**Background**

A rental firm hires out equipment to fruit growers, vineyards and landfill sites. Birds soon learn to ignore fixed scarers, so the firm wants a quadcopter drone that patrols a programmed route and plays predator and distress calls. Its customers are not pilots. Units come back scratched, dropped and muddy, and must go out again the next day.

**Goals**

- Fly for 20 minutes on one battery and land with a fifth of the charge left.
- Follow GPS waypoints, and play calls to the ground below when the operator switches them on.
- Full thrust of at least 1.8 times the take-off weight, for gusts.
- Change the battery without tools, and a propeller in the field with a hex key.
- Keep the motors off until someone at the aircraft arms it.
- Allow a broken arm or leg to be replaced without scrapping the body.

**Constraints**

- 120 aircraft a year.
- Parts and assembly below $1,500 each; tooling below $8,000 in all.
- At most 4 kg ready to fly.
- Fit a van shelf 1,250 mm wide, whichever way it is turned, with propellers on. Clear height on the shelf is 350 mm; making ready for flight takes no tools.
- Stand in 100 mm stubble without propellers or sound equipment touching it.
- Survive a landing at three times its weight, even on one side.
- Work outdoors in dust and morning dew, but not in rain.
- Use the firm's existing batteries: lithium polymer, 14.8 V, 10 Ah, 162 × 68 × 42 mm, 940 g, with an XT90 plug.
- Work with the firm's 2.4 GHz hand controllers and 915 MHz ground modems.

The maker is a small aircraft and instrument workshop. It mills, turns, welds, lays up composites and assembles electronics, and buys castings, mouldings, printed parts, extrusions, cut sheet and circuit boards from regional suppliers.

The designer's answer:

**What 20 minutes demands**

1. **Power.** The pack holds 14.8 × 10 = 148 Wh. Four fifths of that over 20 minutes allows 355 W, which I take to support about 3.3 kg. That is the mass budget.

2. **Loads.** I design for 18.5 N of full thrust per rotor. For a hard landing I take 118 N on one leg: three times the weight of 4 kg, the most that the brief allows.

**Rotors: large, and under the arms**

3. **14 in propellers (356 mm).** Hover power falls roughly as diameter rises. 10 in propellers would need about 1.4 × 355 = 500 W and give 14 minutes. At the other end, 20 in propellers on the 1,250 mm shelf leave a 742 mm motor diagonal and only 17 mm between neighbouring tips. With 14 in, motors at 544 × 508 mm leave at least 152 mm between tips.

4. **Motors hang below the arms.** Thrust then presses each motor against its seat and each propeller against its driver, so screws and nut do not carry lift. Motors on top would load those screws.

5. **Direct drive by a bought 580 rpm/V motor.** At 3.3 kg, hover takes about 0.16 N m at 4,300 rpm; at the 3.8 kg now estimated, 0.18 N m at 4,600 rpm. Full speed, 6,500 rpm, takes 0.16 × (6,500/4,300)² = 0.37 N m. The motor gives 0.3 N m lastingly and 0.4 N m at peak, so full thrust is for bursts. Its own bearings carry the rotor.

6. **Two thread hands.** The anticlockwise rotors have left-hand M6 studs and the others right-hand ones, so drag tightens every nut. A 2 mm hex key through the nut's cross hole turns it.

**A body that can be taken apart**

7. **Two 2 mm plates, 25 mm apart.** A moulded shell needs large tools; at $12,000 they would break the tooling limit and add $100 to each of the first 120 aircraft. Routed plates with printed nylon walls need none. The plates are carbon-fibre laminate. Phenolic would be cheaper and would not screen the aerials, but it lasts only to about 50 MPa, and full thrust puts an estimated 140 MPa into the plates at the rear arms.

8. **Fixed arms.** The aircraft measures 744 + 356 = 1,100 mm over opposite blade tips, so it fits the shelf unfolded. Folding joints would add cost and play. The rear arms sweep back 62°, which puts all roots in the front half and leaves the rear for power board and battery socket.

9. **Arm tubes 25 × 1 mm.** At the rear arm's outer screw the moment is 18.5 × 374 = 6.9 N m. With the 5.1 mm holes deducted, the section modulus is about 317 mm³ and the stress 22 MPa. Two metal bushes pass through each root, so the screws clamp metal and do not squeeze the tube.

10. **Motor pods in two nylon halves.** A bored pilot centres the motor. Four metal sleeves pressed into the floor carry 0.4 N m at 12.5 mm radius, or 8 N each. They also take the screws' preload, which nylon would slowly lose. A rubber pad, squeezed from 3 to 2.5 mm, keeps the floor against the motor. A dowel sets the pod upright on its tube.

**Standing clear of stubble**

11. **Two leaning legs on skids.** The skids stand 288 mm apart. With 118 N on one skid, the lever to the socket's mouth is 54 mm: 6.4 N m, or 15 MPa in the 25 × 1 mm leg. The skid stands on its end caps, though, and 118 N on one of them is worse. It acts 159 mm ahead of or behind the leg, which raises the leg's stress to about 44 MPa. It also acts 133 mm outside the clamp and puts 94 MPa into the skid's 16 × 1 mm tube, too much for phenolic; legs and skids are therefore carbon fibre too. The socket's four screws pass through the lower plate into ribbed walls, so both plates share the load.

12. **A folded horn.** Sound goes down a centre tube, back up inside a cup and out through the flare. A straight horn with the same path would hang at least 16 mm lower, in the stubble. This one ends 111 mm above the ground.

**Battery and horn balance each other**

13. **Both ride on two 10 mm rails in rubber grommets.** The horn is 119 mm ahead of the rotors' middle and the pack's centre 64 mm behind it. The centre of gravity is estimated 9 mm ahead, so the front rotors carry 0.5 + 9/508 = 52%.

14. **Hook-and-loop strap instead of a door.** A door needs a hinge and latch that renters can break. The strap stays threaded round the casing's bulkhead, and its ends close over the pack's rear face. Guides leave the pack 0.8 mm a side.

**Keeping the compass quiet, and the shelf height**

15. **The GPS receiver with compass stands on a mast,** about 300 mm from the horn's magnet. On the canopy it would sit some 95 mm nearer to the supply wires, which carry up to 87 A. A fixed mast would be 399 mm high and miss the shelf. This one folds back after a round nut is loosened by hand, leaving 316 mm.

**Wiring**

16. Three phase wires run inside each arm to a 40 A controller between the plates. The power board fuses each branch. The autopilot sits on foam on the upper plate. The 2.4 GHz aerials lean out at the tail; the 915 MHz aerial hangs beside the battery. A button under the body holds the motor outputs off until pressed.

**How the pieces are made**

- Plates and battery deck: carbon-fibre laminate with fibres in four directions, drilled and routed. The cut edges are sealed with resin, as the fibres conduct. They must stay flat.
- Arms, legs, skids and rails: carbon-fibre tube, sawn; a jig drills the arms.
- Walls, pods, sockets, clamps, hangers, horn and battery casing: PA12 printed from powder. Ribs and bosses are free, but M3 screws need brass inserts or nuts; the pods are closed with tapping screws. The motor's seat is machined.
- Canopy: 1.5 mm ASA, vacuum formed over a raised tool, so its sides have 3° of draft.
- Propeller adapters, nuts, washers and mast fittings: turned aluminium. Mast rod: stainless bar.
- Motor plates and pads, and flat foam pieces: cut from sheet. Skid caps: moulded silicone.
- Bought: motors, propellers, controllers, autopilot, radios, loudspeaker driver, grommets, strap and fasteners.

**Assembly and service**

1. Fit socket, power board and controllers to the lower plate.
2. Screw on mast bridge, walls, arms and leg sockets.
3. Build rails, battery casing and horn aside, then hang them underneath.
4. Screw on the upper plate, then the mast.
5. Fit motors and pods, then legs and skids.
6. Fit autopilot, radios, aerials, canopy and GPS receiver.
7. Test without propellers, then fit them and the battery.

For service, one grub screw frees the receiver and two screws the canopy. With its own screws and the mast's out and its leads unplugged, the upper plate then lifts off as a lid while the lower screws hold the frame together.

**Check against the brief**

The model still has the 14 in propellers and their motors; the larger propellers and new motors called for below are not yet in it.

- 20 minutes: **missed**. The parts add up to an estimated 3.7 kg and the wires to 0.1 kg; that makes 3.8 kg, not 3.3. Hover then takes about 355 × (3.8/3.3)^1.5 = 440 W, giving 16 minutes. With 17 in propellers it would still take 440 × 14/17 = 362 W. They must grow to 18 in, for about 440 × 14/18 = 342 W and 21 minutes; at 744 + 457 = 1,201 mm the aircraft still fits the shelf. Motors with the torque for them have to be chosen; together with the propellers they may add only 2.5%, or 95 g, as hover then takes 342 × 1.025^1.5 = 355 W. The front blades will turn about 30 mm under the lower plate's nose, so their bending at full thrust must be checked.
- 4 kg: not shown. The estimate is 3.8 kg, and up to 3.9 kg with the larger propellers and motors; every part has to be weighed before release.
- Thrust: 4 × 18.5 / 37.3 N = 2.0 times the weight as drawn, against 1.8, but on estimated thrust. It stays open until the motors for the 18 in propellers are chosen: at 3.9 kg each rotor must give 1.8 × 38.3 / 4 = 17.2 N, measured on a stand. Full thrust puts an estimated 140 MPa into the plates at the rear arms, against about 200 MPa lasting strength for carbon fibre and 50 MPa for phenolic. The rear tubes bend about 1 mm, taking 60 GPa stiffness; phenolic, with 8 GPa, would bend 7 mm. Carbon-fibre plates and tubes have a higher price; they screen radio, so the aerials' range has to be tested with them in place.
- Shelf: met, at 1,100 mm wide (limit 1,250) and 316 mm high (limit 350).
- Stubble: met; the horn ends 111 mm and the propeller nuts 160 mm above the ground, against 100 mm.
- Hard landing: **missed** as long as sockets, T-clamps and plates are not calculated. A landing on one end of a skid gives about 44 MPa in the leg and 94 MPa in the skid, which their carbon-fibre tubes bear, with about 200 MPa lasting strength. Sockets, T-clamps and plates have to be worked out for the same load, and the whole gear drop-tested.
- Battery without tools, propeller with a hex key: met.
- Arming at the aircraft: met by the button.
- Replaceable arms and legs: met; both are screwed or clamped.
- Waypoints, calls, batteries and radios: provided for; to be tested together.
- Dust and dew: the housings are vented, so the power and sound boards are varnished, with their plugs masked and the solder joints brushed over last; to be tested.
- Cost and tooling: not costed. Fixed arms and printed nylon serve them; carbon fibre and larger motors do not, so the parts must be priced before release.
- 120 a year: ten a month; the hours for printing and assembly have yet to be added up.
- Out again the next day: open. Changing an arm or leg has to be timed, and a way found to clean off mud without wetting the vented housings.

design.py (build123d, millimetres) builds the pieces and their assembly, and ends with product, the parts list, where each made piece names the folder of its shop programs. Its other words: bodies: what moves as one, the first standing still; joins: how the copies of a body hold; joints: a tree, each at 0 in the pose drawn; after: joints that move first; holds_by: the pair that keeps a setting, or hand, or load; stops: copies that meet at the end of a range; cables: drawn only; order: each copy with the way it comes from, and how far; show: about six seconds of the product at work; comes_out: pulls right out; yearly: how many are made in a year; spec: the ratings, loads, sizes and flows of such a product; drives: what moves each axis; balances: it walks, flies, swims or balances. Part 1 of 3:

FILE: design.py
"""The nose points to -y."""
import functools
import math

from build123d import *


# ---- Layout
MOTOR_X, MOTOR_Y = 272, 254
FRONT_SWEEP, REAR_SWEEP = 11, 62  # of the arms, from the cross axis
PLATE_Z, PLATE_T = 220, 2
ARM_D, ARM_WALL = 25, 1
FLOOR_Z = PLATE_Z + PLATE_T
ARM_Z = FLOOR_Z + ARM_D / 2
UPPER_Z = FLOOR_Z + ARM_D
DECK_Z = UPPER_Z + PLATE_T

# ---- Fasteners
M3, M3_CLEAR, M3_FREE = 3, 3.4, 3.6  # thread, routed or drilled hole, sintered hole
INSERT_D, INSERT_L = 4, 4  # brass heat-set insert M3
INSERT_HOLE = 5.5  # its depth
WASHER_D, WASHER_HOLE, WASHER_T = 7, 3.2, 0.5  # ISO 7089 and DIN 137 M3
HEAD_ROOM_D, NUT_POCKET = 6.4, 5.8  # for a button head; across the flats of a trapped M3 nut
LEAD_IN, GLUE_GAP = 0.5, 0.05

# ---- Plates: the half plan from nose to tail as x, y, corner radius
NOSE_Y, TAIL_Y = -260, 127
PLAN = [(91, -236, 7), (91, -150, 40), (133, -51, 7), (90, -33, 5), (72, 119, 22)]
UPPER_INSET = 6
FRONT_BOLT, REAR_BOLT, BOLT_PITCH = 199, 374, 36  # from the motor along the arm
NOSE_BOSS = (73, -233)
SIDE_BOSSES = [(79, -199), (84, -138), (97, -111)]
TAIL_BOSSES = [(70, 36), (54, 104)]
WALL_T, WALL_BOSS_D = 1.6, 7.6
NOSE_WALL_Y = -250
LOWER_WINDOW = (18, -207, 16, 16)  # x, y, width, length
LOWER_SLOT, LOWER_SLOTS_AT = (26, 3.6), [(72, -148), (39, -106)]
SPARE_HOLES = [(46, -222), (45, -192), (45, -180), (114, -68)]  # in the lower plate
UPPER_WINDOWS = [(28, -163, 36, 42), (36, -111, 32, 38), (41, 5, 32, 54)]
HORN_LEAD_HOLE, LEAD_HOLE_D = (0, -74), 12
SIGNAL_SLOT = (0, -60, 56, 14)
COAX_HOLE_D = 8
BUTTON_AT, BUTTON_D = (52, 18), 7

# ---- Canopy: rows of y, shoulder height, crown height, half width of the hump's top and of its foot
CANOPY_ROWS = [(-270, 255, 268, 65, 83), (-235, 257, 274, 62, 82), (-200, 261, 284, 58, 82), (-150, 264, 288, 57, 82), (-90, 265, 288, 52, 80),
               (-30, 265, 288, 48, 76), (30, 263, 286, 44, 72), (85, 260, 279, 40, 68), (135, 258, 266, 36, 64)]
CANOPY_INSET, CANOPY_WALL, CANOPY_DRAFT, CANOPY_EDGE, CANOPY_CAMBER = 1, 1.5, 3, 3.6, 2
CANOPY_RIM_Z, CANOPY_SEAT_Z, CANOPY_SEAT_D = FLOOR_Z + 0.3, 290, 18  # it stands on its two posts
POST_YS, POST_D, POST_THREAD = (-165, 52), 7, 8
ARM_NOTCH_D, WHIP_NOTCH_D = 27, 11
RIM_RELIEF = (-210, -172, 9)  # behind the front arms: from y, to y, height
CANOPY_HOLES = [(90, -174, 235), (81, 33, 231)]

# ---- Arms and pods; a pod's x runs outward from the motor's axis, its z up from the tube's axis
POD_SHOULDER, TUBE_ROOM = 28, 1  # from the motor's axis; the tube ends short of it, so that the dowel alone places the pod
TUBE_END, TUBE_TAIL = POD_SHOULDER + TUBE_ROOM, 10  # from the motor's axis; past the inner bolt
PLUG_D, PLUG_L, PLUG_HEAD, PLUG_HEAD_W = 22.7, 58, 6, 24
PLUG_WEB, PLUG_WALL, PLUG_WINDOW, WIRE_WAY_Y = 8, 1.7, (24, 16), 6.4
BUSH_D, BUSH_HOLE, BUSH_SEAT = 5, 5.1, 5.3  # a tapped standoff, its hole in the tube and in the plug
DOWEL, DOWEL_X, DOWEL_HOLE, DOWEL_PRESS, DOWEL_Z = (4, 6), -42, 4.05, 0.06, -16  # clocks the pod on its tube
POD_ROWS = [(-64, 15.5, 15.5, 15.5, 2), (-54, 16.5, 15.5, 15.5, 2.1), (-42, 18.5, 16, 15.5, 2.3), (-28, 22, 16.5, 15.5, 2.6), (-14, 24.5, 17, 15, 2.9),
            (0, 26, 17, 14.5, 3), (8, 26, 17, 13, 3)]  # x, half width, depth, height, fullness
POD_NOSE, POD_KEEL, KEEL_Z = 23, [(-63, 3, 9), (-18, 12, 20)], (-18, -11)  # keel: x, half width of its flat and of its root
POD_WALL, POD_SLIT = 2, 0.6
POD_LUG, POD_LUG_D, POD_LUG_Z, POD_LUG_BLEND = (-52, 17.5), 7.6, (-5, 8.5), (8, 14)  # blend: toward the arm and toward the motor
POD_SCREW, POD_HEAD_D, POD_PILOT, POD_CLEAR = (-24, 15.5), 6.4, (2.3, 9.5), 3.3  # tapping screw 2.9
WELL_D, WELL_Z = 38, 10  # the air intake on top
WELL_FLOOR, WELL_SLOT, WELL_ACCESS_D = 1.6, (12, 3.5), 7
MOUNT_Z, POD_FLOOR, RECESS_D, RECESS_NOTCH_D, SHAFT_ROOM_D = -7.5, 3.5, 47, 4, 10
SEAT_DEPTH, SEAT_PLAY = 3, 0.1  # the bored pilot for the motor's base
POD_ROOM_D, POD_THROAT_D, POD_WINDOW = 42, 21, (7.5, 13)
SLEEVE, SLEEVE_L, SLEEVE_PRESS = (5, 3.2), 6, 0.06  # a metal spacer round each motor screw, pressed into the floor
MOTOR_PLATE_T, MOTOR_PLATE_D, MOTOR_PLATE_ARM = 1.5, 22, 9
MOTOR_PAD_T = 3  # rubber between floor and plate; the sleeves leave it 2.5

# ---- Motor, a bought outrunner; z runs up from its mounting face
MOTOR_Z = ARM_Z + MOUNT_Z
MOTOR_D, MOTOR_PCD = 44, 25
BASE_D, BASE_T, BASE_NECK_D, BASE_TUBE_D, BASE_L = 43, 5, 15, 12, 20
VENT_R, VENT, WIRE_D = 16, (12, 5.5), 3
STATOR_D, STATOR_L, STATOR_TOP, TEETH, POLES = 37, 10, -7.5, 12, 14
RING_TOP, RING_L, RING_T, MAGNET_T = -6, 13, 1.2, 1.8
BELL_TOP = RING_TOP - RING_L
BELL_RIM, BELL_SPIGOT, BELL_END, BELL_HUB_D, SPOKES = 2, 1.2, -28, 18, 6
BELL_POCKET_D, BELL_FLOOR = 39.4, -21
WINDOW, WINDOW_R = [(11.4, 1.2), (16.7, 4.2)], 2.2  # centres and radius of a window's corners
SHAFT_D, SHAFT_PLAY, SHAFT_TOP, SHAFT_END, CLIP_D, CLIP_T = 4, 0.05, 2, -30, 7, 0.6
ADAPTER_D, ADAPTER_T, ADAPTER_EAR, ADAPTER_PCD, FLUTE_D = 17, 5, 2, 13, 5
M2, M2_CLEAR, ADAPTER_PILOT, PILOT_PLAY = 2, 2.4, 3, 0.04
STUD_D, STUD_L, STUD_THREAD, DRIVE_WASHER_T, NUT_WASHER_T, WASHER_BORE = 6, 23.5, 13, 3, 1, 6.2  # M6 propeller seat
DRIVE_HEX, DRIVE_HEX_L, DRIVE_PLAY = 8, 2.5, 0.1  # keys the drive washer to the adapter
SERRATIONS, SERRATION_DEPTH, HAND_MARK_D = 18, 0.4, 2.5
SPINNER_D, SPINNER_L, SPINNER_NECK, SPINNER_TIP, SPINNER_THREAD, WRENCH_D, WRENCH_Z = 14, 20, 5, 5, 11, 2.5, -16.5

# ---- Propeller 14 x 5.5: rows of radius, chord, sweep of the chord's middle, thickness
PROP_D, PROP_PITCH, HUB_D, HUB_T = 356, 140, 18, 10
BLADE_ROWS = [(3.5, 16, 0, 7.8), (11, 15, 0, 7.2), (20, 16.5, 0, 6.1), (30, 24, 0, 5), (45, 34, 0.5, 4.2), (60, 37, 1, 3.8), (80, 36, 1.5, 3.3), (105, 31, 1.5, 2.8),
              (130, 25, 1.5, 2.2), (155, 18, 1, 1.6), (170, 12, 0, 1.1), (PROP_D / 2, 3, -2, 0.6)]
BLADE_STEEPEST = 29
PROP_TOP = BELL_END - ADAPTER_T - DRIVE_WASHER_T
BLADE_ANGLES = (19, 52, 132, 44)

# ---- Landing gear
GEAR_Y, SKID_X, SKID_Z, SPLAY = -48, 144, 14, 18.5
LEG_D, LEG_WALL, LEG_FROM, LEG_L = 25, 1, 10, 194
SKID_D, SKID_WALL, SKID_L = 16, 1, 354
CAP_D, CAP_END_D, CAP_L, CAP_FLOOR, CAP_BULGE, CAP_GRIP = 28, 23, 39, 4, (6, 28), 1
SLEEVE_D, SLIT, FIN_W, FIN_REACH, GUSSET_T = 29, 1.2, 11, 18, 6
FIN_GROOVE, FIN_GROOVE_PITCH = (3, 1.4, 8), 3.2  # in the fins' lower ends
TEE_H, TEE_L, TEE_D, TEE_WINDOW, TEE_SCREW, CLAMP_W = 48, 52, 21, (14, -4), (18.5, 16), 10  # window: length, top
SOCKET_L, SOCKET_FLANGE, PINCH_X, PINCH_DOWN = 46, 3, -17.5, (24, 39)
SOCKET_X = SKID_X - (PLATE_Z - SKID_Z) * math.tan(math.radians(SPLAY))
SOCKET_SCREW_XS, SOCKET_SCREW_Y, SOCKET_BOSS_H, RIB_T = (-15, 3), 20, 8, 2.4
SOCKET_SCREWS = [(x, s * SOCKET_SCREW_Y) for x in SOCKET_SCREW_XS for s in (-1, 1)]

# ---- Rails
RAIL_X, RAIL_D, RAIL_WALL, RAIL_FRONT, RAIL_L = 32, 10, 1, -257, 388
HANGER_D, HANGER_W, HANGER_T, HANGER_H, HANGER_PITCH = 21, 24, 7, 12.5, 16  # the ring leaves 2 of sway room
RAIL_Z = PLATE_Z - HANGER_H
GROMMET_NECK, GROMMET_D, GROMMET_LIP, GROMMET_GRIP = 16, 18.5, 1.5, 0.2
FRAME_HANGER_YS, DECK_HANGER_Y = (-162, 100), -46
RAIL_CLAMP_L, RAIL_PINCH_Z, RAIL_LUG_W = 10, 7.4, 18
RAIL_CLAMP_Y = FRAME_HANGER_YS[1] - HANGER_T / 2 - GROMMET_LIP - RAIL_CLAMP_L / 2  # against the rear grommets
RAIL_PLUG_L, RAIL_PLUG_HEAD, RAIL_PLUG_D = 8, 1, 11

# ---- Horn
HORN_Y, HORN_Z, HORN_BOX, HORN_WALL, HORN_SCREW = -119, 168, 58, 2.4, 21
FLARE = [(24.5, 0), (25.7, -17), (28.3, -33), (32.5, -46), (41, -55)]  # radius, depth
FLARE_FLANGE, FLARE_LIP, FLARE_WALL = 3, 2, 1.6
THROAT_D, THROAT_L, THROAT_WALL = 13, 20, 1.5
REFLECTOR_TOP, REFLECTOR_END, REFLECTOR_R = -12, -32, (17.5, 15)
DRIVER_D, DRIVER_H, DRIVER_MOUTH_D, DRIVER_RIM = 40, 16, 31, 3
GASKET_T, GASKET_FITTED = 2, 1.35
HORN_VENT, HORN_VENT_ZS = (32, 3), (7, 12, 17)  # in the rear wall
HOUSING_TOP, LID_SEAM, LID_SKIRT_TOP, LID_TOP, LID_SEAT, LID_BOX, LID_WALL = 194, 0.5, 200.5, 213, 208, 52.6, 1.4
PLUG_NOTCH = (28, 10)  # for the sound board's two plugs
WING_X, WING_Z, WING_L = 42, 174, 40
BRACKET_T, BRACKET_Z, BRACKET_WAIST, BRACKET_SCREW, BRACKET_RING_D = 3, 173, 204, (36, 186), 24
SOUND_BOARD, SOUND_Z, BOARD_T = 50, 194, 1.6

# ---- Battery
CASING_W, CASING_FRONT, CASING_L, CASING_Z, CASING_WALL, CASING_R = 84, -72, 200, 142, 1.6, 6
BATTERY_DECK_Z = RAIL_Z - HANGER_H - PLATE_T
CASING_SCREW_X, CASING_SCREW_YS = 38.5, (-62, 7, 76)
CASING_GAP, CASING_PANEL = 4, (58, 38, 0.6)  # under the deck; the recess round the front vents
CASING_TAIL, MOUTH_W, FINGER_NOTCH = 18, 77, 26  # the casing narrows to its mouth
RUNNER_H, RUNNER_W, BULKHEAD_T, BULKHEAD_VENT_ZS = 1.5, 3, 2.4, (9, 39)
BATTERY_DECK_W, DECK_REAR = 92, 99
GUIDE_PLAY, GUIDE_T, GUIDE_ZS, GUIDE_RAMP = 0.8, 1.6, (9, 37), 12
DECK_WINDOW, DECK_WINDOW_YS = (44, 44), (-13, 45)
BUMPER, DECK_PAD, DECK_PAD_RAMP, DECK_PAD_AT = (60, 12, 2), (48, 8.3, 10), 16, (27, 60)
PULL_TAB, PULL_TAB_X, PULL_TAB_OUT = (14, 64, 0.4), -21, 22
CASING_VENT, CASING_VENT_ZS = (54, 2.5), (14, 25, 36)
BATTERY, BATTERY_R, BATTERY_INSET = (68, 162, 42), 3, 1  # 4S 10,000 mAh pack; for balance it lies at the rear, just inside the mouth
CASING_REAR = CASING_FRONT + CASING_L
BATTERY_REAR, BATTERY_Z = CASING_REAR + CASING_TAIL - BATTERY_INSET, CASING_Z + CASING_WALL + RUNNER_H
BATTERY_FRONT = BATTERY_REAR - BATTERY[1]
BULKHEAD_Y, BATTERY_LEAD_Z = BATTERY_FRONT - BUMPER[2], BATTERY_Z + 36  # its rear face; the leads leave above the strap
STRAP_W, STRAP_T, STRAP_LAP, STRAP_PILE, STRAP_TAB = 20, 1.5, 50, 0.2, 10  # its ends overlap on the pack's rear face
STRAP_SLOT, KEEPER, KEEPER_YS = (2.5, 22), (1.8, 6), (50, 122)  # loops on the side walls keep the strap out of the pack's way
STRAP_X, STRAP_Z = CASING_W / 2 - CASING_WALL - STRAP_SLOT[0], BATTERY_Z + BATTERY[2] / 2  # its inner face and its middle

# ---- GPS mast
MAST_Y, FOOT_D, FOOT_SHOULDER, FOOT_STUB_D, HINGE_Z, FOOT_TOP = 106, 15, 286, 12, 288, 293
FOOT_FLANGE_D, FOOT_FLANGE_T, FOOT_PITCH = 29, 3, 16
BRIDGE_LEGS, BRIDGE_TOP = [(15.5, 96), (24, 114)], (31, 25, 8)  # stands between the plates under the foot
TONGUE_T, TONGUE_R, WAVE_ROOM, HINGE_PIN, KNUCKLE_FROM, KNUCKLE_TOP = 4, 8, 0.7, (3, 10), 8, 28
MAST_NUT_D, MAST_NUT_L, MAST_PITCH, MAST_TURNS = 16, 26, 1.5, (7, 21)
MAST_NUT_SKIRT = HINGE_Z + KNUCKLE_FROM + 2 * MAST_PITCH - FOOT_SHOULDER  # seated, the nut has two turns of the knuckle's thread to spare
MAST_D, MAST_GRIP, PUCK_D, PUCK_T, PUCK_Z = 5, 11, 56, 13, 386
PUCK_SEAT_D, PUCK_SEAT_T, PUCK_HUB_D, PUCK_SEAT_L = 24, 2, 12, 15
SEAT_GRUB_Z, SEAT_GRUB_L, MAST_FLAT, MAST_FLAT_L, HINGE_PRESS = -10, 4, 0.4, 5, 0.02
MAST_HOLE_D, GPS_LEAD_X, GPS_SLOT_W = 18, -17, 7  # in the canopy
SEAL, SEAL_GRIP, SEAL_SLIT, SEAL_Z, SEAL_TILT, GPS_LEAD_D = (42, 26, 3), 1, 0.2, 270.5, -15.5, 2.4  # foam under the canopy's keyhole

# ---- Antennas
WHIP_Y, WHIP_Z, WHIP_X, WHIP_LEAN, WHIP_L, WHIP_D = 54, 228, 85, 38, 86, (9, 6.5)
JACK_X, JACK_PAD, JACK_D, JACK_PITCH = 70, 3.5, 6.35, 0.706  # RP-SMA bulkhead jack, 1/4-36
MODEM_WHIP_AT, MODEM_WHIP_L = (54, 40), 80  # hangs beside the battery

ESC, ESC_AT = (26, 55, 9), [(14, -124), (42, -80)]
BULLET_PITCH, BULLET_L, PLUG_GRIP = 5, 4, 18
POWER_BOARD, POWER_Y, POWER_HOLES, SPACER_H = (72, 76), 4, (62, 40), 5
ESC_PAD_Y, ESC_PAD_XS, ESC_PAD_D, INLET_PAD, INLET_PAD_D = -29, [(4, 11.8), (20, 27.8)], 2.15, (7, 33), 4.4  # solder holes of the power board
SOUND_PLUG_X, SPEAKER_PLUG_Y = 7, -15  # on the sound board
PILOT, PILOT_PAD = (50, 82, 16), (15, 15, 4)
PILOT_SOCKETS, LEAD_PLUG = [(15, -14), (-15, 22), (15, 22), (-15, 4), (15, 4)], (4, 10, 6)  # power, GPS, modem, buzzer, button
SERVO_XS, SERVO_PLUG = (-16, -8, 0, 8, 16), (2.6, 14, 8)
RECEIVER, RECEIVER_AT = (26, 46, 14), (0, -108)
MODEM, MODEM_Y = (57, 30, 12), 74
BUZZER_D, BUZZER_T, BUZZER_PORT, BUZZER_AT = 26, 6, 6, (-52, 16)
PLUG, PLUG_Y, PLUG_EARS = (22, 22, 11), 111, 15.5  # XT90 in its holder

UP = (Align.CENTER, Align.CENTER, Align.MIN)
DOWN = (Align.CENTER, Align.CENTER, Align.MAX)
SIDES = (-1, 1)
FLIP = Location((0, 0, 0), (180, 0, 0))
ALONG_X, ALONG_Y = Location((0, 0, 0), (0, 90, 0)), Location((0, 0, 0), (-90, 0, 0))
HALF_TURN = Location((0, 0, 0), (0, 0, 180))


def at(x=0, y=0, z=0):
    return Location((x, y, z))


def polar(r, angle, x=0, y=0):
    return x + r * math.cos(math.radians(angle)), y + r * math.sin(math.radians(angle))


def both(points):
    """Each point on the right and on the left."""
    return [(s * p[0], *p[1:]) for p in points for s in SIDES]


# Front right, front left, rear left, rear right: the motor's place and the way its arm points
CORNERS = [(-MOTOR_X, -MOTOR_Y, 180 + FRONT_SWEEP), (MOTOR_X, -MOTOR_Y, -FRONT_SWEEP), (MOTOR_X, MOTOR_Y, REAR_SWEEP), (-MOTOR_X, MOTOR_Y, 180 - REAR_SWEEP)]
OUTER_BOLTS = (FRONT_BOLT, FRONT_BOLT, REAR_BOLT, REAR_BOLT)
ARM_BOLTS = [polar(-r - more, a, x, y) for (x, y, a), r in zip(CORNERS, OUTER_BOLTS) for more in (0, BOLT_PITCH)]
WALL_BOLTS = both([NOSE_BOSS, *SIDE_BOSSES, *TAIL_BOSSES])
SOCKET_HOLES = both([(SOCKET_X + x, GEAR_Y + y) for x, y in SOCKET_SCREWS])
FRAME_HANGER_HOLES = both([(RAIL_X + s * HANGER_PITCH / 2, y) for y in FRAME_HANGER_YS for s in SIDES])
DECK_HANGER_HOLES = both([(RAIL_X + s * HANGER_PITCH / 2, y) for y in (DECK_HANGER_Y, RAIL_CLAMP_Y) for s in SIDES])
CASING_HOLES = both([(CASING_SCREW_X, y) for y in CASING_SCREW_YS])
POWER_SCREWS = both([(POWER_HOLES[0] / 2, POWER_Y + s * POWER_HOLES[1] / 2) for s in SIDES])
PLUG_HOLES = both([(PLUG_EARS, PLUG_Y)])
BRIDGE_HOLES = both(BRIDGE_LEGS)
FOOT_HOLES = both([(FOOT_PITCH / 2, MAST_Y + s * FOOT_PITCH / 2) for s in SIDES])
HORN_HOLES = both([(HORN_SCREW, s * HORN_SCREW) for s in SIDES])
MOTOR_HOLES = [polar(MOTOR_PCD / 2, 45 + 90 * k) for k in range(4)]
POD_HOLES = [(x, s * y) for x, y in (POD_LUG, POD_SCREW) for s in SIDES]


def turned(outline):
    """A half section through the axis, from radii and heights."""
    with BuildSketch(Plane.XZ) as section:
        with BuildLine():
            Polyline(*outline, close=True)
        make_face()
    return section.sketch


# ---------------------------------------------------------------- Body

def body_plan(inset=0, z=0):
    """The outline that both plates and the canopy share."""
    corners = [(x, y) for x, y, _ in PLAN]
    with BuildSketch(Plane.XY.offset(z)) as plan:
        with BuildLine():
            Polyline(*corners)
            Polyline(*[(-x, y) for x, y in corners])
            for (x, y), apex in ((corners[0], NOSE_Y), (corners[-1], TAIL_Y)):
                ThreePointArc((-x, y), (0, apex), (x, y))
        make_face()
        for x, y, r in PLAN:
            fillet([v for v in plan.vertices() if abs(abs(v.X) - x) + abs(v.Y - y) < 0.01], r)
        if inset:
            offset(amount=-inset, mode=Mode.REPLACE)
    return plan.sketch


def make_lower_plate():
    with BuildPart() as plate:
        extrude(body_plan(), PLATE_T, dir=(0, 0, 1))
        with Locations(*ARM_BOLTS, *WALL_BOLTS, *SOCKET_HOLES, *FRAME_HANGER_HOLES, *POWER_SCREWS, *PLUG_HOLES, *BRIDGE_HOLES, *both(SPARE_HOLES)):
            Hole(M3_CLEAR / 2)
        with Locations(MODEM_WHIP_AT):
            Hole(JACK_D / 2 + 0.15)
        with Locations(HORN_LEAD_HOLE):
            Hole(LEAD_HOLE_D / 2)
        with Locations(BUTTON_AT):
            Hole(BUTTON_D / 2 + 0.1)
        with Locations(BUZZER_AT):
            Hole(BUZZER_PORT / 2 + 2)
        with BuildSketch():
            with Locations(*both([LOWER_WINDOW[:2]])):
                RectangleRounded(*LOWER_WINDOW[2:], 2)
            with Locations(*both(LOWER_SLOTS_AT)):
                SlotOverall(*LOWER_SLOT, rotation=90)
        extrude(amount=PLATE_T, mode=Mode.SUBTRACT)
    return plate.part


def make_upper_plate():
    with BuildPart() as plate:
        extrude(body_plan(UPPER_INSET), PLATE_T, dir=(0, 0, 1))
        with Locations(*ARM_BOLTS, *WALL_BOLTS, *SOCKET_HOLES, *[(0, y) for y in POST_YS], *FOOT_HOLES):
            Hole(M3_CLEAR / 2)
        with Locations(MODEM_WHIP_AT):
            Hole(COAX_HOLE_D / 2)
        with BuildSketch():
            with Locations(SIGNAL_SLOT[:2]):
                SlotOverall(*SIGNAL_SLOT[2:])
            for x, y, width, length in both(UPPER_WINDOWS):
                with Locations((x, y)):
                    RectangleRounded(width, length, 8)
        extrude(amount=PLATE_T, mode=Mode.SUBTRACT)
    return plate.part


def roof_section(y, shoulder, crown, top, foot, inset):
    """All that lies above the canopy at y: flat shoulders, an S-curve up each side, a cambered hump."""
    rise = crown - CANOPY_CAMBER - shoulder
    half = [(0, crown), (top / 2, crown - CANOPY_CAMBER / 4), (top - 8, crown - CANOPY_CAMBER * 0.8)]
    half += [(top + (foot - top) * t, shoulder + rise * (1 - t * t * (3 - 2 * t))) for t in (0.05, 0.25, 0.5, 0.75, 0.95)]
    half += [(foot + 6, shoulder), (foot + 16, shoulder), (120, shoulder), (150, shoulder)]
    points = [(-x, z) for x, z in half[:0:-1]] + half
    leans = [math.atan2(b[1] - a[1], b[0] - a[0]) for a, b in zip(points[:1] + points, points[1:] + points[-1:])]
    points = [(x + inset * math.sin(a), y, z - inset * math.cos(a)) for (x, z), a in zip(points, leans)]
    curve = Edge.make_spline([Vector(p) for p in points], parameters=list(range(len(points))))
    return Face(Wire([curve, *Wire.make_polygon([points[-1], (150, y, 320), (-150, y, 320), points[0]], close=False).edges()]))


@functools.cache
def canopy_body(inset=0, below=0):
    """The canopy as a solid, or with inset the room inside it; below carries its skirt on downward."""
    slope = math.tan(math.radians(CANOPY_DRAFT))
    with BuildPart() as body:
        loft([body_plan(CANOPY_INSET + inset + (z - FLOOR_Z) * slope, z) for z in (FLOOR_Z - below, CANOPY_SEAT_Z)], ruled=True)
        loft([roof_section(*row, inset) for row in CANOPY_ROWS], mode=Mode.SUBTRACT)
        roof = body.faces().sort_by(Axis.Z)[-1]
        fillet(roof.edges(), CANOPY_EDGE - inset)
        with Locations(*[(0, y, CANOPY_SEAT_Z - inset) for y in POST_YS]):
            Cone(CANOPY_SEAT_D / 2 + 28, CANOPY_SEAT_D / 2, 14, align=DOWN)
    return body.part


def canopy_notches():
    """For each arm and each antenna: where it crosses the skirt, its heading, its height and the notch's width."""
    arms = [(*polar(24 - r if y > 0 else 12 - r, a, x, y), a, ARM_Z, ARM_NOTCH_D) for (x, y, a), r in zip(CORNERS, OUTER_BOLTS)]
    return arms + [(s * (WHIP_X - 8), WHIP_Y, 90 - 90 * s, WHIP_Z, WHIP_NOTCH_D) for s in SIDES]


def mast_opening():
    """A keyhole: the canopy lifts off over the mast, and the GPS lead's plug passes the round part."""
    with BuildSketch(Plane.XY.offset(CANOPY_SEAT_Z)) as opening:
        with Locations((0, MAST_Y)):
            Circle(MAST_HOLE_D / 2)
        with Locations((GPS_LEAD_X / 2, MAST_Y)):
            SlotCenterToCenter(-GPS_LEAD_X, GPS_SLOT_W)
    return opening.sketch


def make_canopy():
    with BuildPart() as canopy:
        add(canopy_body())
        add(canopy_body(CANOPY_WALL, 1), mode=Mode.SUBTRACT)
        split(bisect_by=Plane.XY.offset(CANOPY_RIM_Z))
        for x, y, heading, z, width in canopy_notches():
            with BuildSketch(Plane((x, y, z), x_dir=(*polar(1, heading + 90), 0), z_dir=(*polar(1, heading), 0))):
                Circle(width / 2)
                Rectangle(width, ARM_D, align=(Align.CENTER, Align.MAX))
            extrude(amount=width, both=True, mode=Mode.SUBTRACT)
        with BuildSketch(Plane.YZ):
            front, rear, height = RIM_RELIEF
            Polygon((front, CANOPY_RIM_Z), (rear, CANOPY_RIM_Z), (front, CANOPY_RIM_Z + height), align=None)
        extrude(amount=MOTOR_X, both=True, mode=Mode.SUBTRACT)
        with Locations(*both(CANOPY_HOLES)):
            Cylinder(M3_FREE / 2, 10, rotation=(0, 90, 0), mode=Mode.SUBTRACT)
        with Locations((0, TAIL_Y, FLOOR_Z)):
            Box(PLUG[0] + 4, 20, PLUG[2] + 2, align=UP, mode=Mode.SUBTRACT)  # battery plug
        with Locations(*[(0, y, CANOPY_SEAT_Z) for y in POST_YS]):
            Hole(M3_FREE / 2, 10)
        extrude(mast_opening(), 30, dir=(0, 0, -1), mode=Mode.SUBTRACT)
    return canopy.part


def make_mast_seal():
    """Closes the keyhole round the mast's foot and the GPS lead; the slit lets the lead's plug through."""
    with BuildPart() as seal:
        with BuildSketch():
            with Locations(((SEAL[1] - SEAL[0]) / 2 + 3, 0)):
                RectangleRounded(*SEAL[:2], 8)
            SlotOverall(FOOT_D, FOOT_D - SEAL_GRIP, rotation=90, mode=Mode.SUBTRACT)
            with Locations((GPS_LEAD_X, 0)):
                Circle(GPS_LEAD_D / 2, mode=Mode.SUBTRACT)
                Rectangle(-GPS_LEAD_X, SEAL_SLIT, align=(Align.MIN, Align.CENTER), mode=Mode.SUBTRACT)
        extrude(amount=SEAL[2])
    return seal.part


def spacer_wall(bosses, curves, ribs=()):
    """Thin curved webs and straight ribs between bosses, which take an insert at each end."""
    with BuildPart() as wall:
        with BuildSketch():
            for points in curves:
                SlotArc(Edge.make_three_point_arc(*points), WALL_T)
            for start, end in ribs:
                SlotArc(Edge.make_line(start, end), RIB_T)
            with Locations(*bosses):
                Circle(WALL_BOSS_D / 2)
        extrude(amount=ARM_D, dir=(0, 0, 1))
        with Locations(*[at(*p) * end for p in bosses for end in (at(z=ARM_D), FLIP)]):
            Hole(INSERT_D / 2, INSERT_HOLE)
    return wall.part


def bowed(start, end, out):
    """Three points of a web whose middle stands out to the side."""
    return start, ((start[0] + end[0]) / 2 + out, (start[1] + end[1]) / 2), end


def make_nose_wall():
    left, right = both([NOSE_BOSS])
    return spacer_wall([left, right], [(left, (0, NOSE_WALL_Y), right)])


def make_side_wall():
    return spacer_wall(SIDE_BOSSES, [bowed(*SIDE_BOSSES[:2], 1.5), bowed(*SIDE_BOSSES[1:], 1)])


TAIL_WALL_BOSSES = [(SOCKET_X + x, GEAR_Y + y) for x, y in SOCKET_SCREWS] + TAIL_BOSSES


def make_left_tail_wall():
    """Its ribs take the leg socket's screws, so that both plates carry the leg; behind them it is the web where the antenna's jack sits."""
    inner_front, inner_rear, outer_front, outer_rear, waist, tail = TAIL_WALL_BOSSES
    with BuildPart() as wall:
        add(spacer_wall(TAIL_WALL_BOSSES, [bowed(outer_rear, waist, 1), (waist, (JACK_X - JACK_PAD / 2, WHIP_Y), tail)],
                        [(inner_front, outer_front), (outer_front, outer_rear), (inner_rear, outer_rear)]))
        with Locations((JACK_X - JACK_PAD / 2, WHIP_Y, 0)):
            Box(JACK_PAD, 13, ARM_D, align=UP)
        with Locations(Location((JACK_X, WHIP_Y, WHIP_Z - FLOOR_Z), (0, 90, 0))):
            Hole(JACK_D / 2 + 0.15, JACK_PAD)
    return wall.part


def make_right_tail_wall():
    with BuildPart() as wall:
        add(make_left_tail_wall())
        mirror(about=Plane.YZ, mode=Mode.REPLACE)
    return wall.part


POST_L = CANOPY_SEAT_Z - CANOPY_WALL - DECK_Z


def make_canopy_post():
    with BuildPart() as post:
        Cylinder(POST_D / 2, POST_L, align=UP)
        chamfer(post.edges().filter_by(GeomType.CIRCLE), 0.3)
        with Locations(Location((0, 0, POST_L)), Location((0, 0, 0), (180, 0, 0))):
            CounterBoreHole(1.25, M3 / 2, POST_THREAD - 2, POST_THREAD)
    return post.part


# ---------------------------------------------------------------- Arms and pods

BUSH_XS = (TUBE_TAIL, TUBE_TAIL + BOLT_PITCH)


def tube_length(bolt):
    return bolt + BOLT_PITCH + TUBE_TAIL - TUBE_END


def dowel_place(bolt):
    return tube_length(bolt) + TUBE_END + DOWEL_X


def arm_tube(bolt):
    """Along x from the root."""
    with BuildPart() as tube:
        with BuildSketch(Plane.YZ):
            Circle(ARM_D / 2)
            Circle(ARM_D / 2 - ARM_WALL, mode=Mode.SUBTRACT)
        extrude(amount=tube_length(bolt))
        with Locations(*[(x, 0) for x in BUSH_XS]):
            Hole(BUSH_HOLE / 2)
        with Locations((dowel_place(bolt), 0)):
            Cylinder(DOWEL_HOLE / 2, ARM_D, align=DOWN, mode=Mode.SUBTRACT)
    return tube.part


def make_front_arm():
    return arm_tube(FRONT_BOLT)


def make_rear_arm():
    return arm_tube(REAR_BOLT)


def make_root_plug():
    """Bonded in the tube, it backs the wall and carries the arm's load to the two bushes."""
    with BuildPart() as plug:
        with BuildSketch(Plane.YZ):
            Circle(PLUG_D / 2)
        extrude(amount=PLUG_L)
        chamfer(plug.edges().sort_by(Axis.X)[-1], 0.6)
        with BuildSketch(Plane.YZ):
            RectangleRounded(PLUG_HEAD_W, ARM_D, 3)
        extrude(amount=-PLUG_HEAD)
        with BuildSketch(Plane.YZ) as wire_ways:
            Circle(PLUG_D / 2 - PLUG_WALL)
            Rectangle(PLUG_WEB, PLUG_D, mode=Mode.SUBTRACT)
            fillet(wire_ways.vertices().filter_by(lambda v: abs(v.Y) > 1), 1)
        extrude(amount=PLUG_L, both=True, mode=Mode.SUBTRACT)
        with BuildSketch(Plane.XZ):
            with Locations((sum(BUSH_XS) / 2, 0)):
                RectangleRounded(*PLUG_WINDOW, 5)
        extrude(amount=PLUG_WEB / 2 + 1, both=True, mode=Mode.SUBTRACT)
        with Locations(*[(x, 0) for x in BUSH_XS]):
            Hole(BUSH_SEAT / 2)
    return plug.part


def make_root_bush():
    """The plates are screwed against its ends, so that no screw squeezes the tube."""
    with BuildPart() as bush:
        Cylinder(BUSH_D / 2, ARM_D, align=UP)
        chamfer(bush.edges().filter_by(GeomType.CIRCLE), 0.2)
        Hole(M3 / 2)
    return bush.part


def pod_section(x, half, high, fullness, base):
    """Half of the pod's outline at x, standing on z = base; high is negative for the lower half."""
    turns = [math.radians(a) for a in (0, 12, 27, 45, 63, 78, 90, 102, 117, 135, 153, 168, 180)]
    reach = [(abs(math.cos(t)) ** fullness + abs(math.sin(t)) ** fullness) ** (-1 / fullness) for t in turns]
    points = [Vector(x, half * r * math.cos(t), base + high * r * math.sin(t)) for t, r in zip(turns, reach)]
    rise = Vector(0, 0, high / 57)
    curve = Edge.make_spline(points, [rise, -rise], parameters=[math.degrees(t) for t in turns], scale=False)
    return Face(Wire([curve, Edge.make_line(points[-1], points[0])]))


def pod_sections(side, wall=0):
    """The sections of the upper (1) or lower (-1) half, or with wall of the room inside it; the last ones round the nose."""
    rows = [(x, half - wall, (high if side > 0 else low) - wall, 2 + (n - 2) * (0.6 if side > 0 else 1)) for x, half, low, high, n in POD_ROWS]
    x, half, high, n = rows[-1]
    for angle in (22, 42, 58, 72, 84):
        along, across = polar(1, 90 - angle)
        rows.append((x + (POD_NOSE - wall) * along, half * across, high * across ** (1 if side > 0 else 0.7), 2.2 + (n - 2.2) * across))
    base = POD_SLIT / 2 - (0.5 if wall else 0)
    return [pod_section(x, half, side * (high - base), n, side * base) for x, half, high, n in rows]


def tube_seat():
    """The room for the arm: a lead-in, the clamped bore, and a shoulder that stands clear of the tube's end."""
    r, mouth = ARM_D / 2, POD_ROWS[0][0]
    with BuildSketch() as seat:
        with BuildLine():
            Polyline((mouth, 0), (mouth, r + LEAD_IN), (mouth + LEAD_IN, r), (-POD_SHOULDER, r), (-POD_SHOULDER, 0), close=True)
        make_face()
    return seat.sketch


def pod_lugs(z):
    """The two screw lugs in plan, each blended into the pod's flank."""
    (x, y), (inward, outward) = POD_LUG, POD_LUG_BLEND
    with BuildSketch(Plane.XY.offset(z)) as lugs:
        Polygon((x - inward, ARM_D / 2), (x + outward, ARM_D / 2), (x, y + POD_LUG_D / 2 - 0.3), align=None)
        with Locations(POD_LUG):
            Circle(POD_LUG_D / 2)
        mirror(about=Plane.XZ)
    return lugs.sketch


def make_upper_pod():
    with BuildPart() as pod:
        loft(pod_sections(1))
        with BuildPart(mode=Mode.SUBTRACT):
            loft(pod_sections(1, POD_WALL))
            split(bisect_by=Plane.YZ.offset(POD_WALL - POD_SHOULDER))
            with Locations(*POD_HOLES[2:]):
                Cylinder(POD_LUG_D / 2, ARM_D * 2, mode=Mode.SUBTRACT)
            with Locations((0, 0, WELL_Z - WELL_FLOOR)):
                Cylinder(WELL_D / 2 + WELL_FLOOR, ARM_D, align=UP, mode=Mode.SUBTRACT)
        with Locations((0, 0, WELL_Z)):
            Cylinder(WELL_D / 2, ARM_D, align=UP, mode=Mode.SUBTRACT)
        with BuildSketch(Plane.XY.offset(WELL_Z)):  # cooling air for the motor, and a way to its screws
            with PolarLocations(VENT_R, 4):
                SlotOverall(*WELL_SLOT, rotation=90)
            with Locations(*MOTOR_HOLES):
                Circle(WELL_ACCESS_D / 2)
        extrude(amount=-WELL_FLOOR, mode=Mode.SUBTRACT)
        extrude(pod_lugs(POD_SLIT / 2), POD_LUG_Z[1] - POD_SLIT / 2, dir=(0, 0, 1))
        revolve(tube_seat(), Axis.X, mode=Mode.SUBTRACT)
        with Locations((-POD_SHOULDER, 0)):
            Cylinder(POD_THROAT_D / 2, POD_WALL * 3, rotation=(0, 90, 0), mode=Mode.SUBTRACT)
        with Locations(*POD_HOLES):
            Cylinder(POD_PILOT[0] / 2, POD_PILOT[1], align=UP, mode=Mode.SUBTRACT)
    return pod.part


def make_lower_pod():
    with BuildPart() as pod:
        loft(pod_sections(-1))
        for x, flat, root in POD_KEEL:
            with BuildSketch(Plane.YZ.offset(x)):
                Polygon((-flat, KEEL_Z[0]), (flat, KEEL_Z[0]), (root, KEEL_Z[1]), (-root, KEEL_Z[1]), align=None)
        loft()
        extrude(pod_lugs(POD_LUG_Z[0]), -POD_LUG_Z[0] - POD_SLIT / 2, dir=(0, 0, 1))
        revolve(tube_seat(), Axis.X, mode=Mode.SUBTRACT)
        with BuildSketch(Plane.XY.offset(MOUNT_Z - SEAT_DEPTH)):
            Circle(RECESS_D / 2)
            with PolarLocations(RECESS_D / 2, 4, 45):
                Circle(RECESS_NOTCH_D / 2)
        extrude(amount=-ARM_D, mode=Mode.SUBTRACT)
        seat, mouth = (BASE_D + SEAT_PLAY) / 2, MOUNT_Z - SEAT_DEPTH  # centres the motor's base
        revolve(turned([(0, MOUNT_Z), (seat, MOUNT_Z), (seat, mouth + LEAD_IN), (seat + LEAD_IN, mouth), (0, mouth)]), Axis.Z, mode=Mode.SUBTRACT)
        with BuildSketch(Plane.XY.offset(MOUNT_Z + POD_FLOOR)):
            Circle(POD_ROOM_D / 2)
            Rectangle(2 * POD_SHOULDER, POD_THROAT_D - 2, mode=Mode.ADD)
            with Locations((POD_ROOM_D / 2 + POD_SHOULDER, 0)):
                Rectangle(2 * POD_SHOULDER, POD_ROOM_D, mode=Mode.SUBTRACT)
        extrude(amount=ARM_D, mode=Mode.SUBTRACT)
        with BuildSketch():  # a window over each of the motor's vents; the phase wires pass one
            with PolarLocations(VENT_R + 0.5, 4):
                RectangleRounded(*POD_WINDOW, 2.5)
        extrude(amount=-ARM_D, mode=Mode.SUBTRACT)
        Hole(SHAFT_ROOM_D / 2)
        with Locations(*[(*p, MOUNT_Z + POD_FLOOR) for p in MOTOR_HOLES]):
            CounterSinkHole((SLEEVE[0] - SLEEVE_PRESS) / 2, SLEEVE[0] / 2 + 0.3, POD_FLOOR, 90)
        with Locations((DOWEL_X, 0, DOWEL_Z)):
            Cylinder((DOWEL[0] - DOWEL_PRESS) / 2, DOWEL[1], align=UP, mode=Mode.SUBTRACT)
        with Locations(*POD_HOLES):
            Hole(POD_CLEAR / 2)
        with Locations(*[(*p, POD_LUG_Z[0]) for p in POD_HOLES]):
            Cylinder(POD_HEAD_D / 2, ARM_D, align=DOWN, mode=Mode.SUBTRACT)
    return pod.part


def motor_cross():
    """The outline of motor plate and motor pad: four arms that leave the cooling windows open."""
    with BuildSketch() as plan:
        Circle(MOTOR_PLATE_D / 2)
        for angle in (45, -45):
            SlotCenterToCenter(MOTOR_PCD, MOTOR_PLATE_ARM, rotation=angle)
        fillet(plan.vertices().filter_by(lambda v: math.hypot(v.X, v.Y) < MOTOR_PLATE_D / 2 + 0.1), 1)
    return plan.sketch


def make_motor_plate():
    """The four motor screws draw it down onto their sleeves, and so squeeze the pad under it."""
    with BuildPart() as plate:
        extrude(motor_cross(), MOTOR_PLATE_T)
        with Locations(*MOTOR_HOLES):
            Hole(M3_CLEAR / 2)
    return plate.part


def make_motor_pad():
    """EPDM, 60 Shore A, drawn free. Squeezed by a sixth, it presses the pod's floor onto the motor's base with about 500 N, and follows the nylon as that settles."""
    with BuildPart() as pad:
        extrude(motor_cross(), MOTOR_PAD_T)
        Hole(SHAFT_ROOM_D / 2)
        with Locations(*MOTOR_HOLES):
            Hole(SLEEVE[0] / 2)
    return pad.part


def make_motor_sleeve():
    """Tight in the pod's floor, it passes on the rotor's torque; the screw's preload rests on metal."""
    with BuildPart() as sleeve:
        Cylinder(SLEEVE[0] / 2, SLEEVE_L, align=UP)
        chamfer(sleeve.edges().filter_by(GeomType.CIRCLE), 0.2)
        Hole(SLEEVE[1] / 2)
    return sleeve.part


# ---------------------------------------------------------------- Motor and propeller

BASE_OUTSIDE = [(BASE_D / 2 - 1, 0), (BASE_D / 2, -1), (BASE_D / 2, 0.3 - BASE_T), (BASE_D / 2 - 0.3, -BASE_T), (BASE_NECK_D / 2, -BASE_T), (BASE_NECK_D / 2, STATOR_TOP),
                (BASE_TUBE_D / 2, STATOR_TOP), (BASE_TUBE_D / 2, 0.3 - BASE_L), (BASE_TUBE_D / 2 - 0.3, -BASE_L)]


def make_motor_base():
    with BuildPart() as base:
        revolve(turned([(0, 0), *BASE_OUTSIDE, (0, -BASE_L)]), Axis.Z)
        Hole((SHAFT_D + SHAFT_PLAY) / 2)
        with Locations(*MOTOR_HOLES):
            Hole(M3 / 2)
        with BuildSketch():
            with PolarLocations(VENT_R, 4):
                SlotOverall(*VENT, rotation=90)
        extrude(amount=-BASE_T, mode=Mode.SUBTRACT)
    return base.part


def make_stator_core():
    with BuildPart() as core:
        with BuildSketch(Plane.XY.offset(STATOR_TOP)):
            Circle(STATOR_D / 2)
            Circle(STATOR_D / 2 - 1.4, mode=Mode.SUBTRACT)
            with PolarLocations(STATOR_D / 2, TEETH, 180 / TEETH):
                Rectangle(4, 2, mode=Mode.SUBTRACT)
            with PolarLocations(12.8, TEETH):
                Rectangle(9.4, 2.4)
            Circle(8.8)
            Circle((BASE_TUBE_D + GLUE_GAP) / 2, mode=Mode.SUBTRACT)
        extrude(amount=-STATOR_L)
    return core.part


def make_winding():
    middle = STATOR_TOP - STATOR_L / 2
    with BuildPart() as winding:
        for k in range(TEETH):
            across = Plane.YZ.rotated((0, 0, 360 * k / TEETH))
            with BuildSketch(across.offset(10)):
                with Locations((0, middle)):
                    RectangleRounded(4.8, STATOR_L + 3.6, 2)
                    Rectangle(2.4, STATOR_L, mode=Mode.SUBTRACT)
            extrude(amount=6.6)
        with BuildSketch(Plane.XY.offset(STATOR_TOP + 0.5)):  # the links between the coils
            Circle(10.6)
            Circle(9, mode=Mode.SUBTRACT)
        extrude(amount=1)
    return winding.part


def make_magnet_ring():
    with BuildPart() as ring:
        with BuildSketch(Plane.XY.offset(RING_TOP)):
            Circle(MOTOR_D / 2)
            Circle(MOTOR_D / 2 - RING_T, mode=Mode.SUBTRACT)
        extrude(amount=-RING_L)
        with BuildSketch(Plane.XY.offset(STATOR_TOP)):  # the magnets
            Circle(MOTOR_D / 2 - RING_T)
            Circle(MOTOR_D / 2 - RING_T - MAGNET_T, mode=Mode.SUBTRACT)
            with PolarLocations(MOTOR_D / 2 - RING_T, POLES):
                Rectangle(3 * MAGNET_T, 1.6, mode=Mode.SUBTRACT)
        extrude(amount=-STATOR_L)
    return ring.part


SPIGOT_D = MOTOR_D - 2 * RING_T - GLUE_GAP
ADAPTER_SCREWS = [polar(ADAPTER_PCD / 2, 60 + 120 * k) for k in range(3)]
WINDOW_CORNERS = [(WINDOW[0][0], -WINDOW[0][1]), (WINDOW[1][0], -WINDOW[1][1]), WINDOW[1], WINDOW[0]]


def make_bell_cap():
    top = BELL_TOP + BELL_SPIGOT
    with BuildPart() as bell:
        revolve(turned([(0, top), (SPIGOT_D / 2, top), (SPIGOT_D / 2, BELL_TOP), (MOTOR_D / 2, BELL_TOP), (MOTOR_D / 2, BELL_TOP - BELL_RIM), (BELL_HUB_D / 2, BELL_END), (0, BELL_END)]), Axis.Z)
        with Locations((0, 0, BELL_FLOOR)):
            Cylinder(BELL_POCKET_D / 2, RING_L, align=UP, mode=Mode.SUBTRACT)
            Cylinder(CLIP_D / 2, -BASE_L - BELL_FLOOR, align=UP)
        with BuildSketch(Plane.XY.offset(BELL_FLOOR)):
            with PolarLocations(0, SPOKES):
                Polygon(*WINDOW_CORNERS, align=None)
            offset(amount=WINDOW_R)
        extrude(amount=BELL_END - BELL_FLOOR, mode=Mode.SUBTRACT)
        Cylinder(SHAFT_D / 2, -BELL_END, align=DOWN, mode=Mode.SUBTRACT)
        with Locations(*ADAPTER_SCREWS):
            Cylinder(M2 / 2, -BELL_END, align=DOWN, mode=Mode.SUBTRACT)
    return bell.part


def make_motor_shaft():
    with BuildPart() as shaft:
        with Locations((0, 0, SHAFT_END)):
            Cylinder(SHAFT_D / 2, SHAFT_TOP - SHAFT_END, align=UP)
        chamfer(shaft.edges().filter_by(GeomType.CIRCLE), 0.3)
        Cylinder(CLIP_D / 2, CLIP_T, align=UP)
    return shaft.part


def propeller_adapter(marked):
    """z = 0 is its face on the bell."""
    tip = -ADAPTER_T - STUD_L
    with BuildPart() as adapter:
        revolve(turned([(0, 0), (ADAPTER_D / 2, 0), (ADAPTER_D / 2, LEAD_IN - ADAPTER_T), (ADAPTER_D / 2 - LEAD_IN, -ADAPTER_T), (STUD_D / 2, -ADAPTER_T),
                        (STUD_D / 2, tip + 0.8), (STUD_D / 2 - 0.8, tip), (0, tip)]), Axis.Z)
        with BuildSketch(Plane.XY.offset(-ADAPTER_T)):
            RegularPolygon((DRIVE_HEX - DRIVE_PLAY) / 2, 6, major_radius=False, rotation=30)
        extrude(amount=-DRIVE_HEX_L)
        CounterSinkHole((SHAFT_D + PILOT_PLAY) / 2, SHAFT_D / 2 + 0.3, ADAPTER_PILOT, 90)
        with Locations(*[at(*p, -ADAPTER_T) * FLIP for p in ADAPTER_SCREWS]):
            CounterBoreHole(M2_CLEAR / 2, FLUTE_D / 2, ADAPTER_T - ADAPTER_EAR, ADAPTER_T)
        if marked:  # a dimple in the tip tells the left-hand thread
            with Locations((0, 0, tip)):
                Cone(HAND_MARK_D / 2, 0, HAND_MARK_D / 2, align=UP, mode=Mode.SUBTRACT)
    return adapter.part


def make_propeller_adapter():
    return propeller_adapter(False)


def make_left_hand_adapter():
    """For the anticlockwise rotors, so that on all four the propeller's drag tightens the nut."""
    return propeller_adapter(True)


def propeller_washer(thick):
    with BuildPart() as washer:
        Cylinder(ADAPTER_D / 2, thick, align=DOWN)
        chamfer(washer.edges().sort_by(Axis.Z)[0], LEAD_IN)
        Hole(WASHER_BORE / 2)
    return washer.part


def make_drive_washer():
    """Keyed on the adapter's hexagon; its serrated face bites into the propeller's hub."""
    with BuildPart() as washer:
        add(propeller_washer(DRIVE_WASHER_T))
        with BuildSketch():
            RegularPolygon(DRIVE_HEX / 2, 6, major_radius=False)
        extrude(amount=-DRIVE_WASHER_T, mode=Mode.SUBTRACT)
        with BuildPart(mode=Mode.PRIVATE) as groove:
            with BuildSketch(Plane.YZ):
                Polygon((-SERRATION_DEPTH, 0), (SERRATION_DEPTH, 0), (0, SERRATION_DEPTH), align=None)
            extrude(amount=ADAPTER_D / 2 - DRIVE_HEX / 3)
        with Locations((0, 0, -DRIVE_WASHER_T)), PolarLocations(DRIVE_HEX / 3, SERRATIONS):
            add(groove.part, mode=Mode.SUBTRACT)
    return washer.part

def make_nut_washer():
    return propeller_washer(NUT_WASHER_T)


def make_propeller_nut():
    with BuildPart() as nut:
        with BuildSketch(Plane.XZ):
            with BuildLine():
                Polyline((SPINNER_TIP / 2, -SPINNER_L), (0, -SPINNER_L), (0, 0), (SPINNER_D / 2, 0), (SPINNER_D / 2, -SPINNER_NECK))
                TangentArc((SPINNER_D / 2, -SPINNER_NECK), (SPINNER_TIP / 2, -SPINNER_L), tangent=(0, -1))
            make_face()
        revolve(axis=Axis.Z)
        CounterBoreHole(STUD_D / 2 - 0.5, STUD_D / 2, SPINNER_THREAD, SPINNER_THREAD + 1.6)
        with Locations((0, 0, WRENCH_Z)):
            Cylinder(WRENCH_D / 2, SPINNER_D, rotation=(90, 0, 0), mode=Mode.SUBTRACT)
    return nut.part


def make_left_hand_nut():
    return make_propeller_nut()


def blade_section(radius, chord, sweep, thick, hand):
    """A cambered aerofoil at the angle that the pitch asks for; its leading edge points the way the blade turns."""
    angle = min(math.degrees(math.atan(PROP_PITCH / (2 * math.pi * radius))), BLADE_STEEPEST, 10 + radius * 0.7)
    along, across = Vector(0, hand * polar(1, angle)[0], polar(1, angle)[1]), Vector(0, -hand * polar(1, angle)[1], polar(1, angle)[0])
    camber = 0.04 * chord * min(radius / 45, 1)
    shape = [(0, 0), (0.04, 0.24), (0.15, 0.44), (0.35, 0.5), (0.6, 0.4), (0.82, 0.24), (1, 0.06)]
    top, bottom = ([Vector(radius, 0, -HUB_T / 2) + along * (sweep + chord * (0.5 - s)) + across * (camber * 4 * s * (1 - s) + way * thick * t) for s, t in shape] for way in (1, -1))
    skin = Edge.make_spline(top[::-1] + bottom[1:], parameters=[-math.sqrt(s) for s, _ in shape[:0:-1]] + [math.sqrt(s) for s, _ in shape])
    return Face(Wire([skin, Edge.make_line(bottom[-1], top[-1])]))


def propeller(hand):
    with BuildPart() as screw:
        blade = loft([blade_section(*row, hand) for row in BLADE_ROWS])
        add(blade, rotation=(0, 0, 180))
        Cylinder(HUB_D / 2, HUB_T, align=DOWN)
        Hole(STUD_D / 2 + 0.03)
    return screw.part


def make_anticlockwise_propeller():
    return propeller(1)


def make_clockwise_propeller():
    return propeller(-1)


# ---------------------------------------------------------------- Landing gear and rails

def plain_tube(d, wall, length):
    with BuildPart() as tube:
        Cylinder(d / 2, length, align=UP)
        Hole(d / 2 - wall)
    return tube.part


def make_leg():
    return plain_tube(LEG_D, LEG_WALL, LEG_L)


def make_skid():
    return plain_tube(SKID_D, SKID_WALL, SKID_L)


def make_rail():
    return plain_tube(RAIL_D, RAIL_WALL, RAIL_L - 2 * RAIL_PLUG_HEAD)


def make_rail_plug():
    with BuildPart() as plug:
        Cylinder(RAIL_D / 2 - RAIL_WALL - 0.2, RAIL_PLUG_L, align=UP)
        chamfer(plug.edges().sort_by(Axis.Z)[-1], LEAD_IN)
        Cylinder(RAIL_PLUG_D / 2, RAIL_PLUG_HEAD, align=DOWN)
        fillet(plug.edges().sort_by(Axis.Z)[0], LEAD_IN)
    return plug.part


def cap_outline():
    """From the mouth to the tip: a collar, the bulge that stands on the ground, a rounded end."""
    r, (start, end) = CAP_END_D / 2, CAP_BULGE
    with BuildSketch(Plane.XZ) as section:
        with BuildLine():
            Polyline((0, CAP_L), (0, 0), (r - 0.5, 0), (r, start), (r + 1.2, start))
            ThreePointArc((r + 1.2, start), (CAP_D / 2, (start + end) / 2), (r + 1.2, end))
            Polyline((r + 1.2, end), (r, end), (r - 0.3, CAP_L), (0, CAP_L))
        make_face()
        fillet(section.vertices().group_by(Axis.Y)[-1].sort_by(Axis.X)[-1], 5)
        fillet(section.vertices().group_by(Axis.Y)[0].sort_by(Axis.X)[-1], 1.5)
    return section.sketch


def make_skid_cap():
    with BuildPart() as cap:
        revolve(cap_outline(), Axis.Z)
        with Locations(Location((0, 0, 0), (180, 0, 0))):
            CounterSinkHole((SKID_D - CAP_GRIP) / 2, SKID_D / 2 + LEAD_IN, CAP_L - CAP_FLOOR, 90)
    return cap.part


def make_t_clamp():
    """The skid runs along y, the leg up z; one slit opens both bores."""
    with BuildPart() as tee:
        Cylinder(TEE_D / 2, TEE_L, rotation=(90, 0, 0))
        Cone(TEE_D / 2 - 1, SLEEVE_D / 2, LEG_FROM - 2, align=UP)
        with Locations((0, 0, LEG_FROM - 2)):
            Cylinder(SLEEVE_D / 2, TEE_H - LEG_FROM + 2, align=UP)
        with BuildSketch(Plane.XZ):  # ribs
            Polygon((-TEE_D / 2 + 1, 0), (TEE_D / 2 - 1, 0), (FIN_REACH, 7), (FIN_REACH, TEE_H), (-FIN_REACH, TEE_H), (-FIN_REACH, 7), align=None)
        extrude(amount=FIN_W / 2, both=True)
        with Locations(*both([(FIN_REACH - FIN_GROOVE[0] / 2, k * FIN_GROOVE_PITCH, 3) for k in (-1, 0, 1)])):
            Box(*FIN_GROOVE, align=UP, mode=Mode.SUBTRACT)
        with BuildSketch(Plane.YZ):  # gussets
            Polygon((1 - TEE_L / 2, 0), (TEE_L / 2 - 1, 0), (TEE_L / 2 - 1, LEG_FROM), (SLEEVE_D / 2 - 1, TEE_H - 2), (1 - SLEEVE_D / 2, TEE_H - 2), (1 - TEE_L / 2, LEG_FROM), align=None)
        extrude(amount=GUSSET_T / 2, both=True)
        with Locations(*[(0, s * TEE_SCREW[0], TEE_SCREW[1]) for s in SIDES]):
            Cylinder(WALL_BOSS_D / 2, CLAMP_W, rotation=(0, 90, 0))
            Cylinder(M3_FREE / 2, CLAMP_W, rotation=(0, 90, 0), mode=Mode.SUBTRACT)
        with Locations(*[Location((0, s * TEE_L / 2, 0), (-90 * s, 0, 0)) for s in SIDES]):
            CounterSinkHole(SKID_D / 2, SKID_D / 2 + LEAD_IN, TEE_L / 2, 90)
        with Locations((0, 0, TEE_H)):
            CounterSinkHole(LEG_D / 2, LEG_D / 2 + LEAD_IN, TEE_H - LEG_FROM, 90)
        Box(SLIT, TEE_L, TEE_H, align=UP, mode=Mode.SUBTRACT)
        with BuildSketch(Plane.YZ):
            with Locations((0, TEE_WINDOW[1])):
                RectangleRounded(TEE_WINDOW[0], TEE_D, 3, align=(Align.CENTER, Align.MAX))
        extrude(amount=TEE_D, both=True, mode=Mode.SUBTRACT)
    return tee.part


LEG_TOP = (PLATE_Z - SKID_Z) / math.cos(math.radians(SPLAY)) - LEG_FROM - LEG_L  # from the plate, along the leg
LEANING = Plane.XY.rotated((0, -SPLAY, 0))


def make_leg_socket():
    """z = 0 is the plate's underside; the leg leans out toward +x."""
    with BuildPart() as socket:
        with BuildSketch(LEANING.offset(-SOCKET_L)):
            Circle(SLEEVE_D / 2)
            Rectangle(FIN_REACH, FIN_W, align=(Align.MIN, Align.CENTER))
            with Locations((PINCH_X / 2 - 2, 0)):
                RectangleRounded(4 - PINCH_X, CLAMP_W, 1)
        extrude(amount=SOCKET_L + FIN_REACH)
        with BuildSketch(LEANING * Plane.YZ):  # gussets
            Polygon((1 - SLEEVE_D / 2, 4 - SOCKET_L), (SLEEVE_D / 2 - 1, 4 - SOCKET_L), (SOCKET_SCREW_Y - 2, 2), (2 - SOCKET_SCREW_Y, 2), align=None)
        extrude(amount=GUSSET_T / 4, both=True)
        split(bisect_by=Plane.XY, keep=Keep.BOTTOM)
        with BuildSketch():
            Polygon(*SOCKET_SCREWS[::2], (FIN_REACH - 2, -7), (FIN_REACH - 2, 7), *SOCKET_SCREWS[::-2], align=None)
            offset(amount=WALL_BOSS_D / 2 + 0.6)
        extrude(amount=-SOCKET_FLANGE)
        with Locations(*SOCKET_SCREWS):
            Cylinder(WALL_BOSS_D / 2, SOCKET_BOSS_H, align=DOWN)
            Cylinder(M3_FREE / 2, SOCKET_BOSS_H, align=DOWN, mode=Mode.SUBTRACT)
        with Locations(*[(*p, -SOCKET_BOSS_H) for p in SOCKET_SCREWS]):
            Cylinder(HEAD_ROOM_D / 2, SOCKET_BOSS_H, align=DOWN, mode=Mode.SUBTRACT)
        with Locations(LEANING.location * Location((0, 0, -SOCKET_L), (180, 0, 0))):
            CounterSinkHole(LEG_D / 2, LEG_D / 2 + LEAD_IN, SOCKET_L - LEG_TOP, 90)
            Cylinder(LEG_D / 2 - 3, SOCKET_L + FIN_REACH, align=DOWN, mode=Mode.SUBTRACT)
            Box(SLEEVE_D, SLIT, SOCKET_L - LEG_TOP, align=(Align.MAX, Align.CENTER, Align.MAX), mode=Mode.SUBTRACT)
        with Locations(*[LEANING.location * Location((PINCH_X, 0, -down)) for down in PINCH_DOWN]):
            Cylinder(M3_FREE / 2, CLAMP_W, rotation=(90, 0, 0), mode=Mode.SUBTRACT)
    return socket.part


def hanger_outline():
    """A ring round the rail on a foot at z = HANGER_H."""
    with BuildSketch(Plane.XZ) as outline:
        Circle(HANGER_D / 2)
        Polygon((HANGER_D / 2, 0), (HANGER_W / 2, HANGER_H - INSERT_HOLE), (HANGER_W / 2, HANGER_H), (-HANGER_W / 2, HANGER_H), (-HANGER_W / 2, HANGER_H - INSERT_HOLE), (-HANGER_D / 2, 0), align=None)
    return outline.sketch
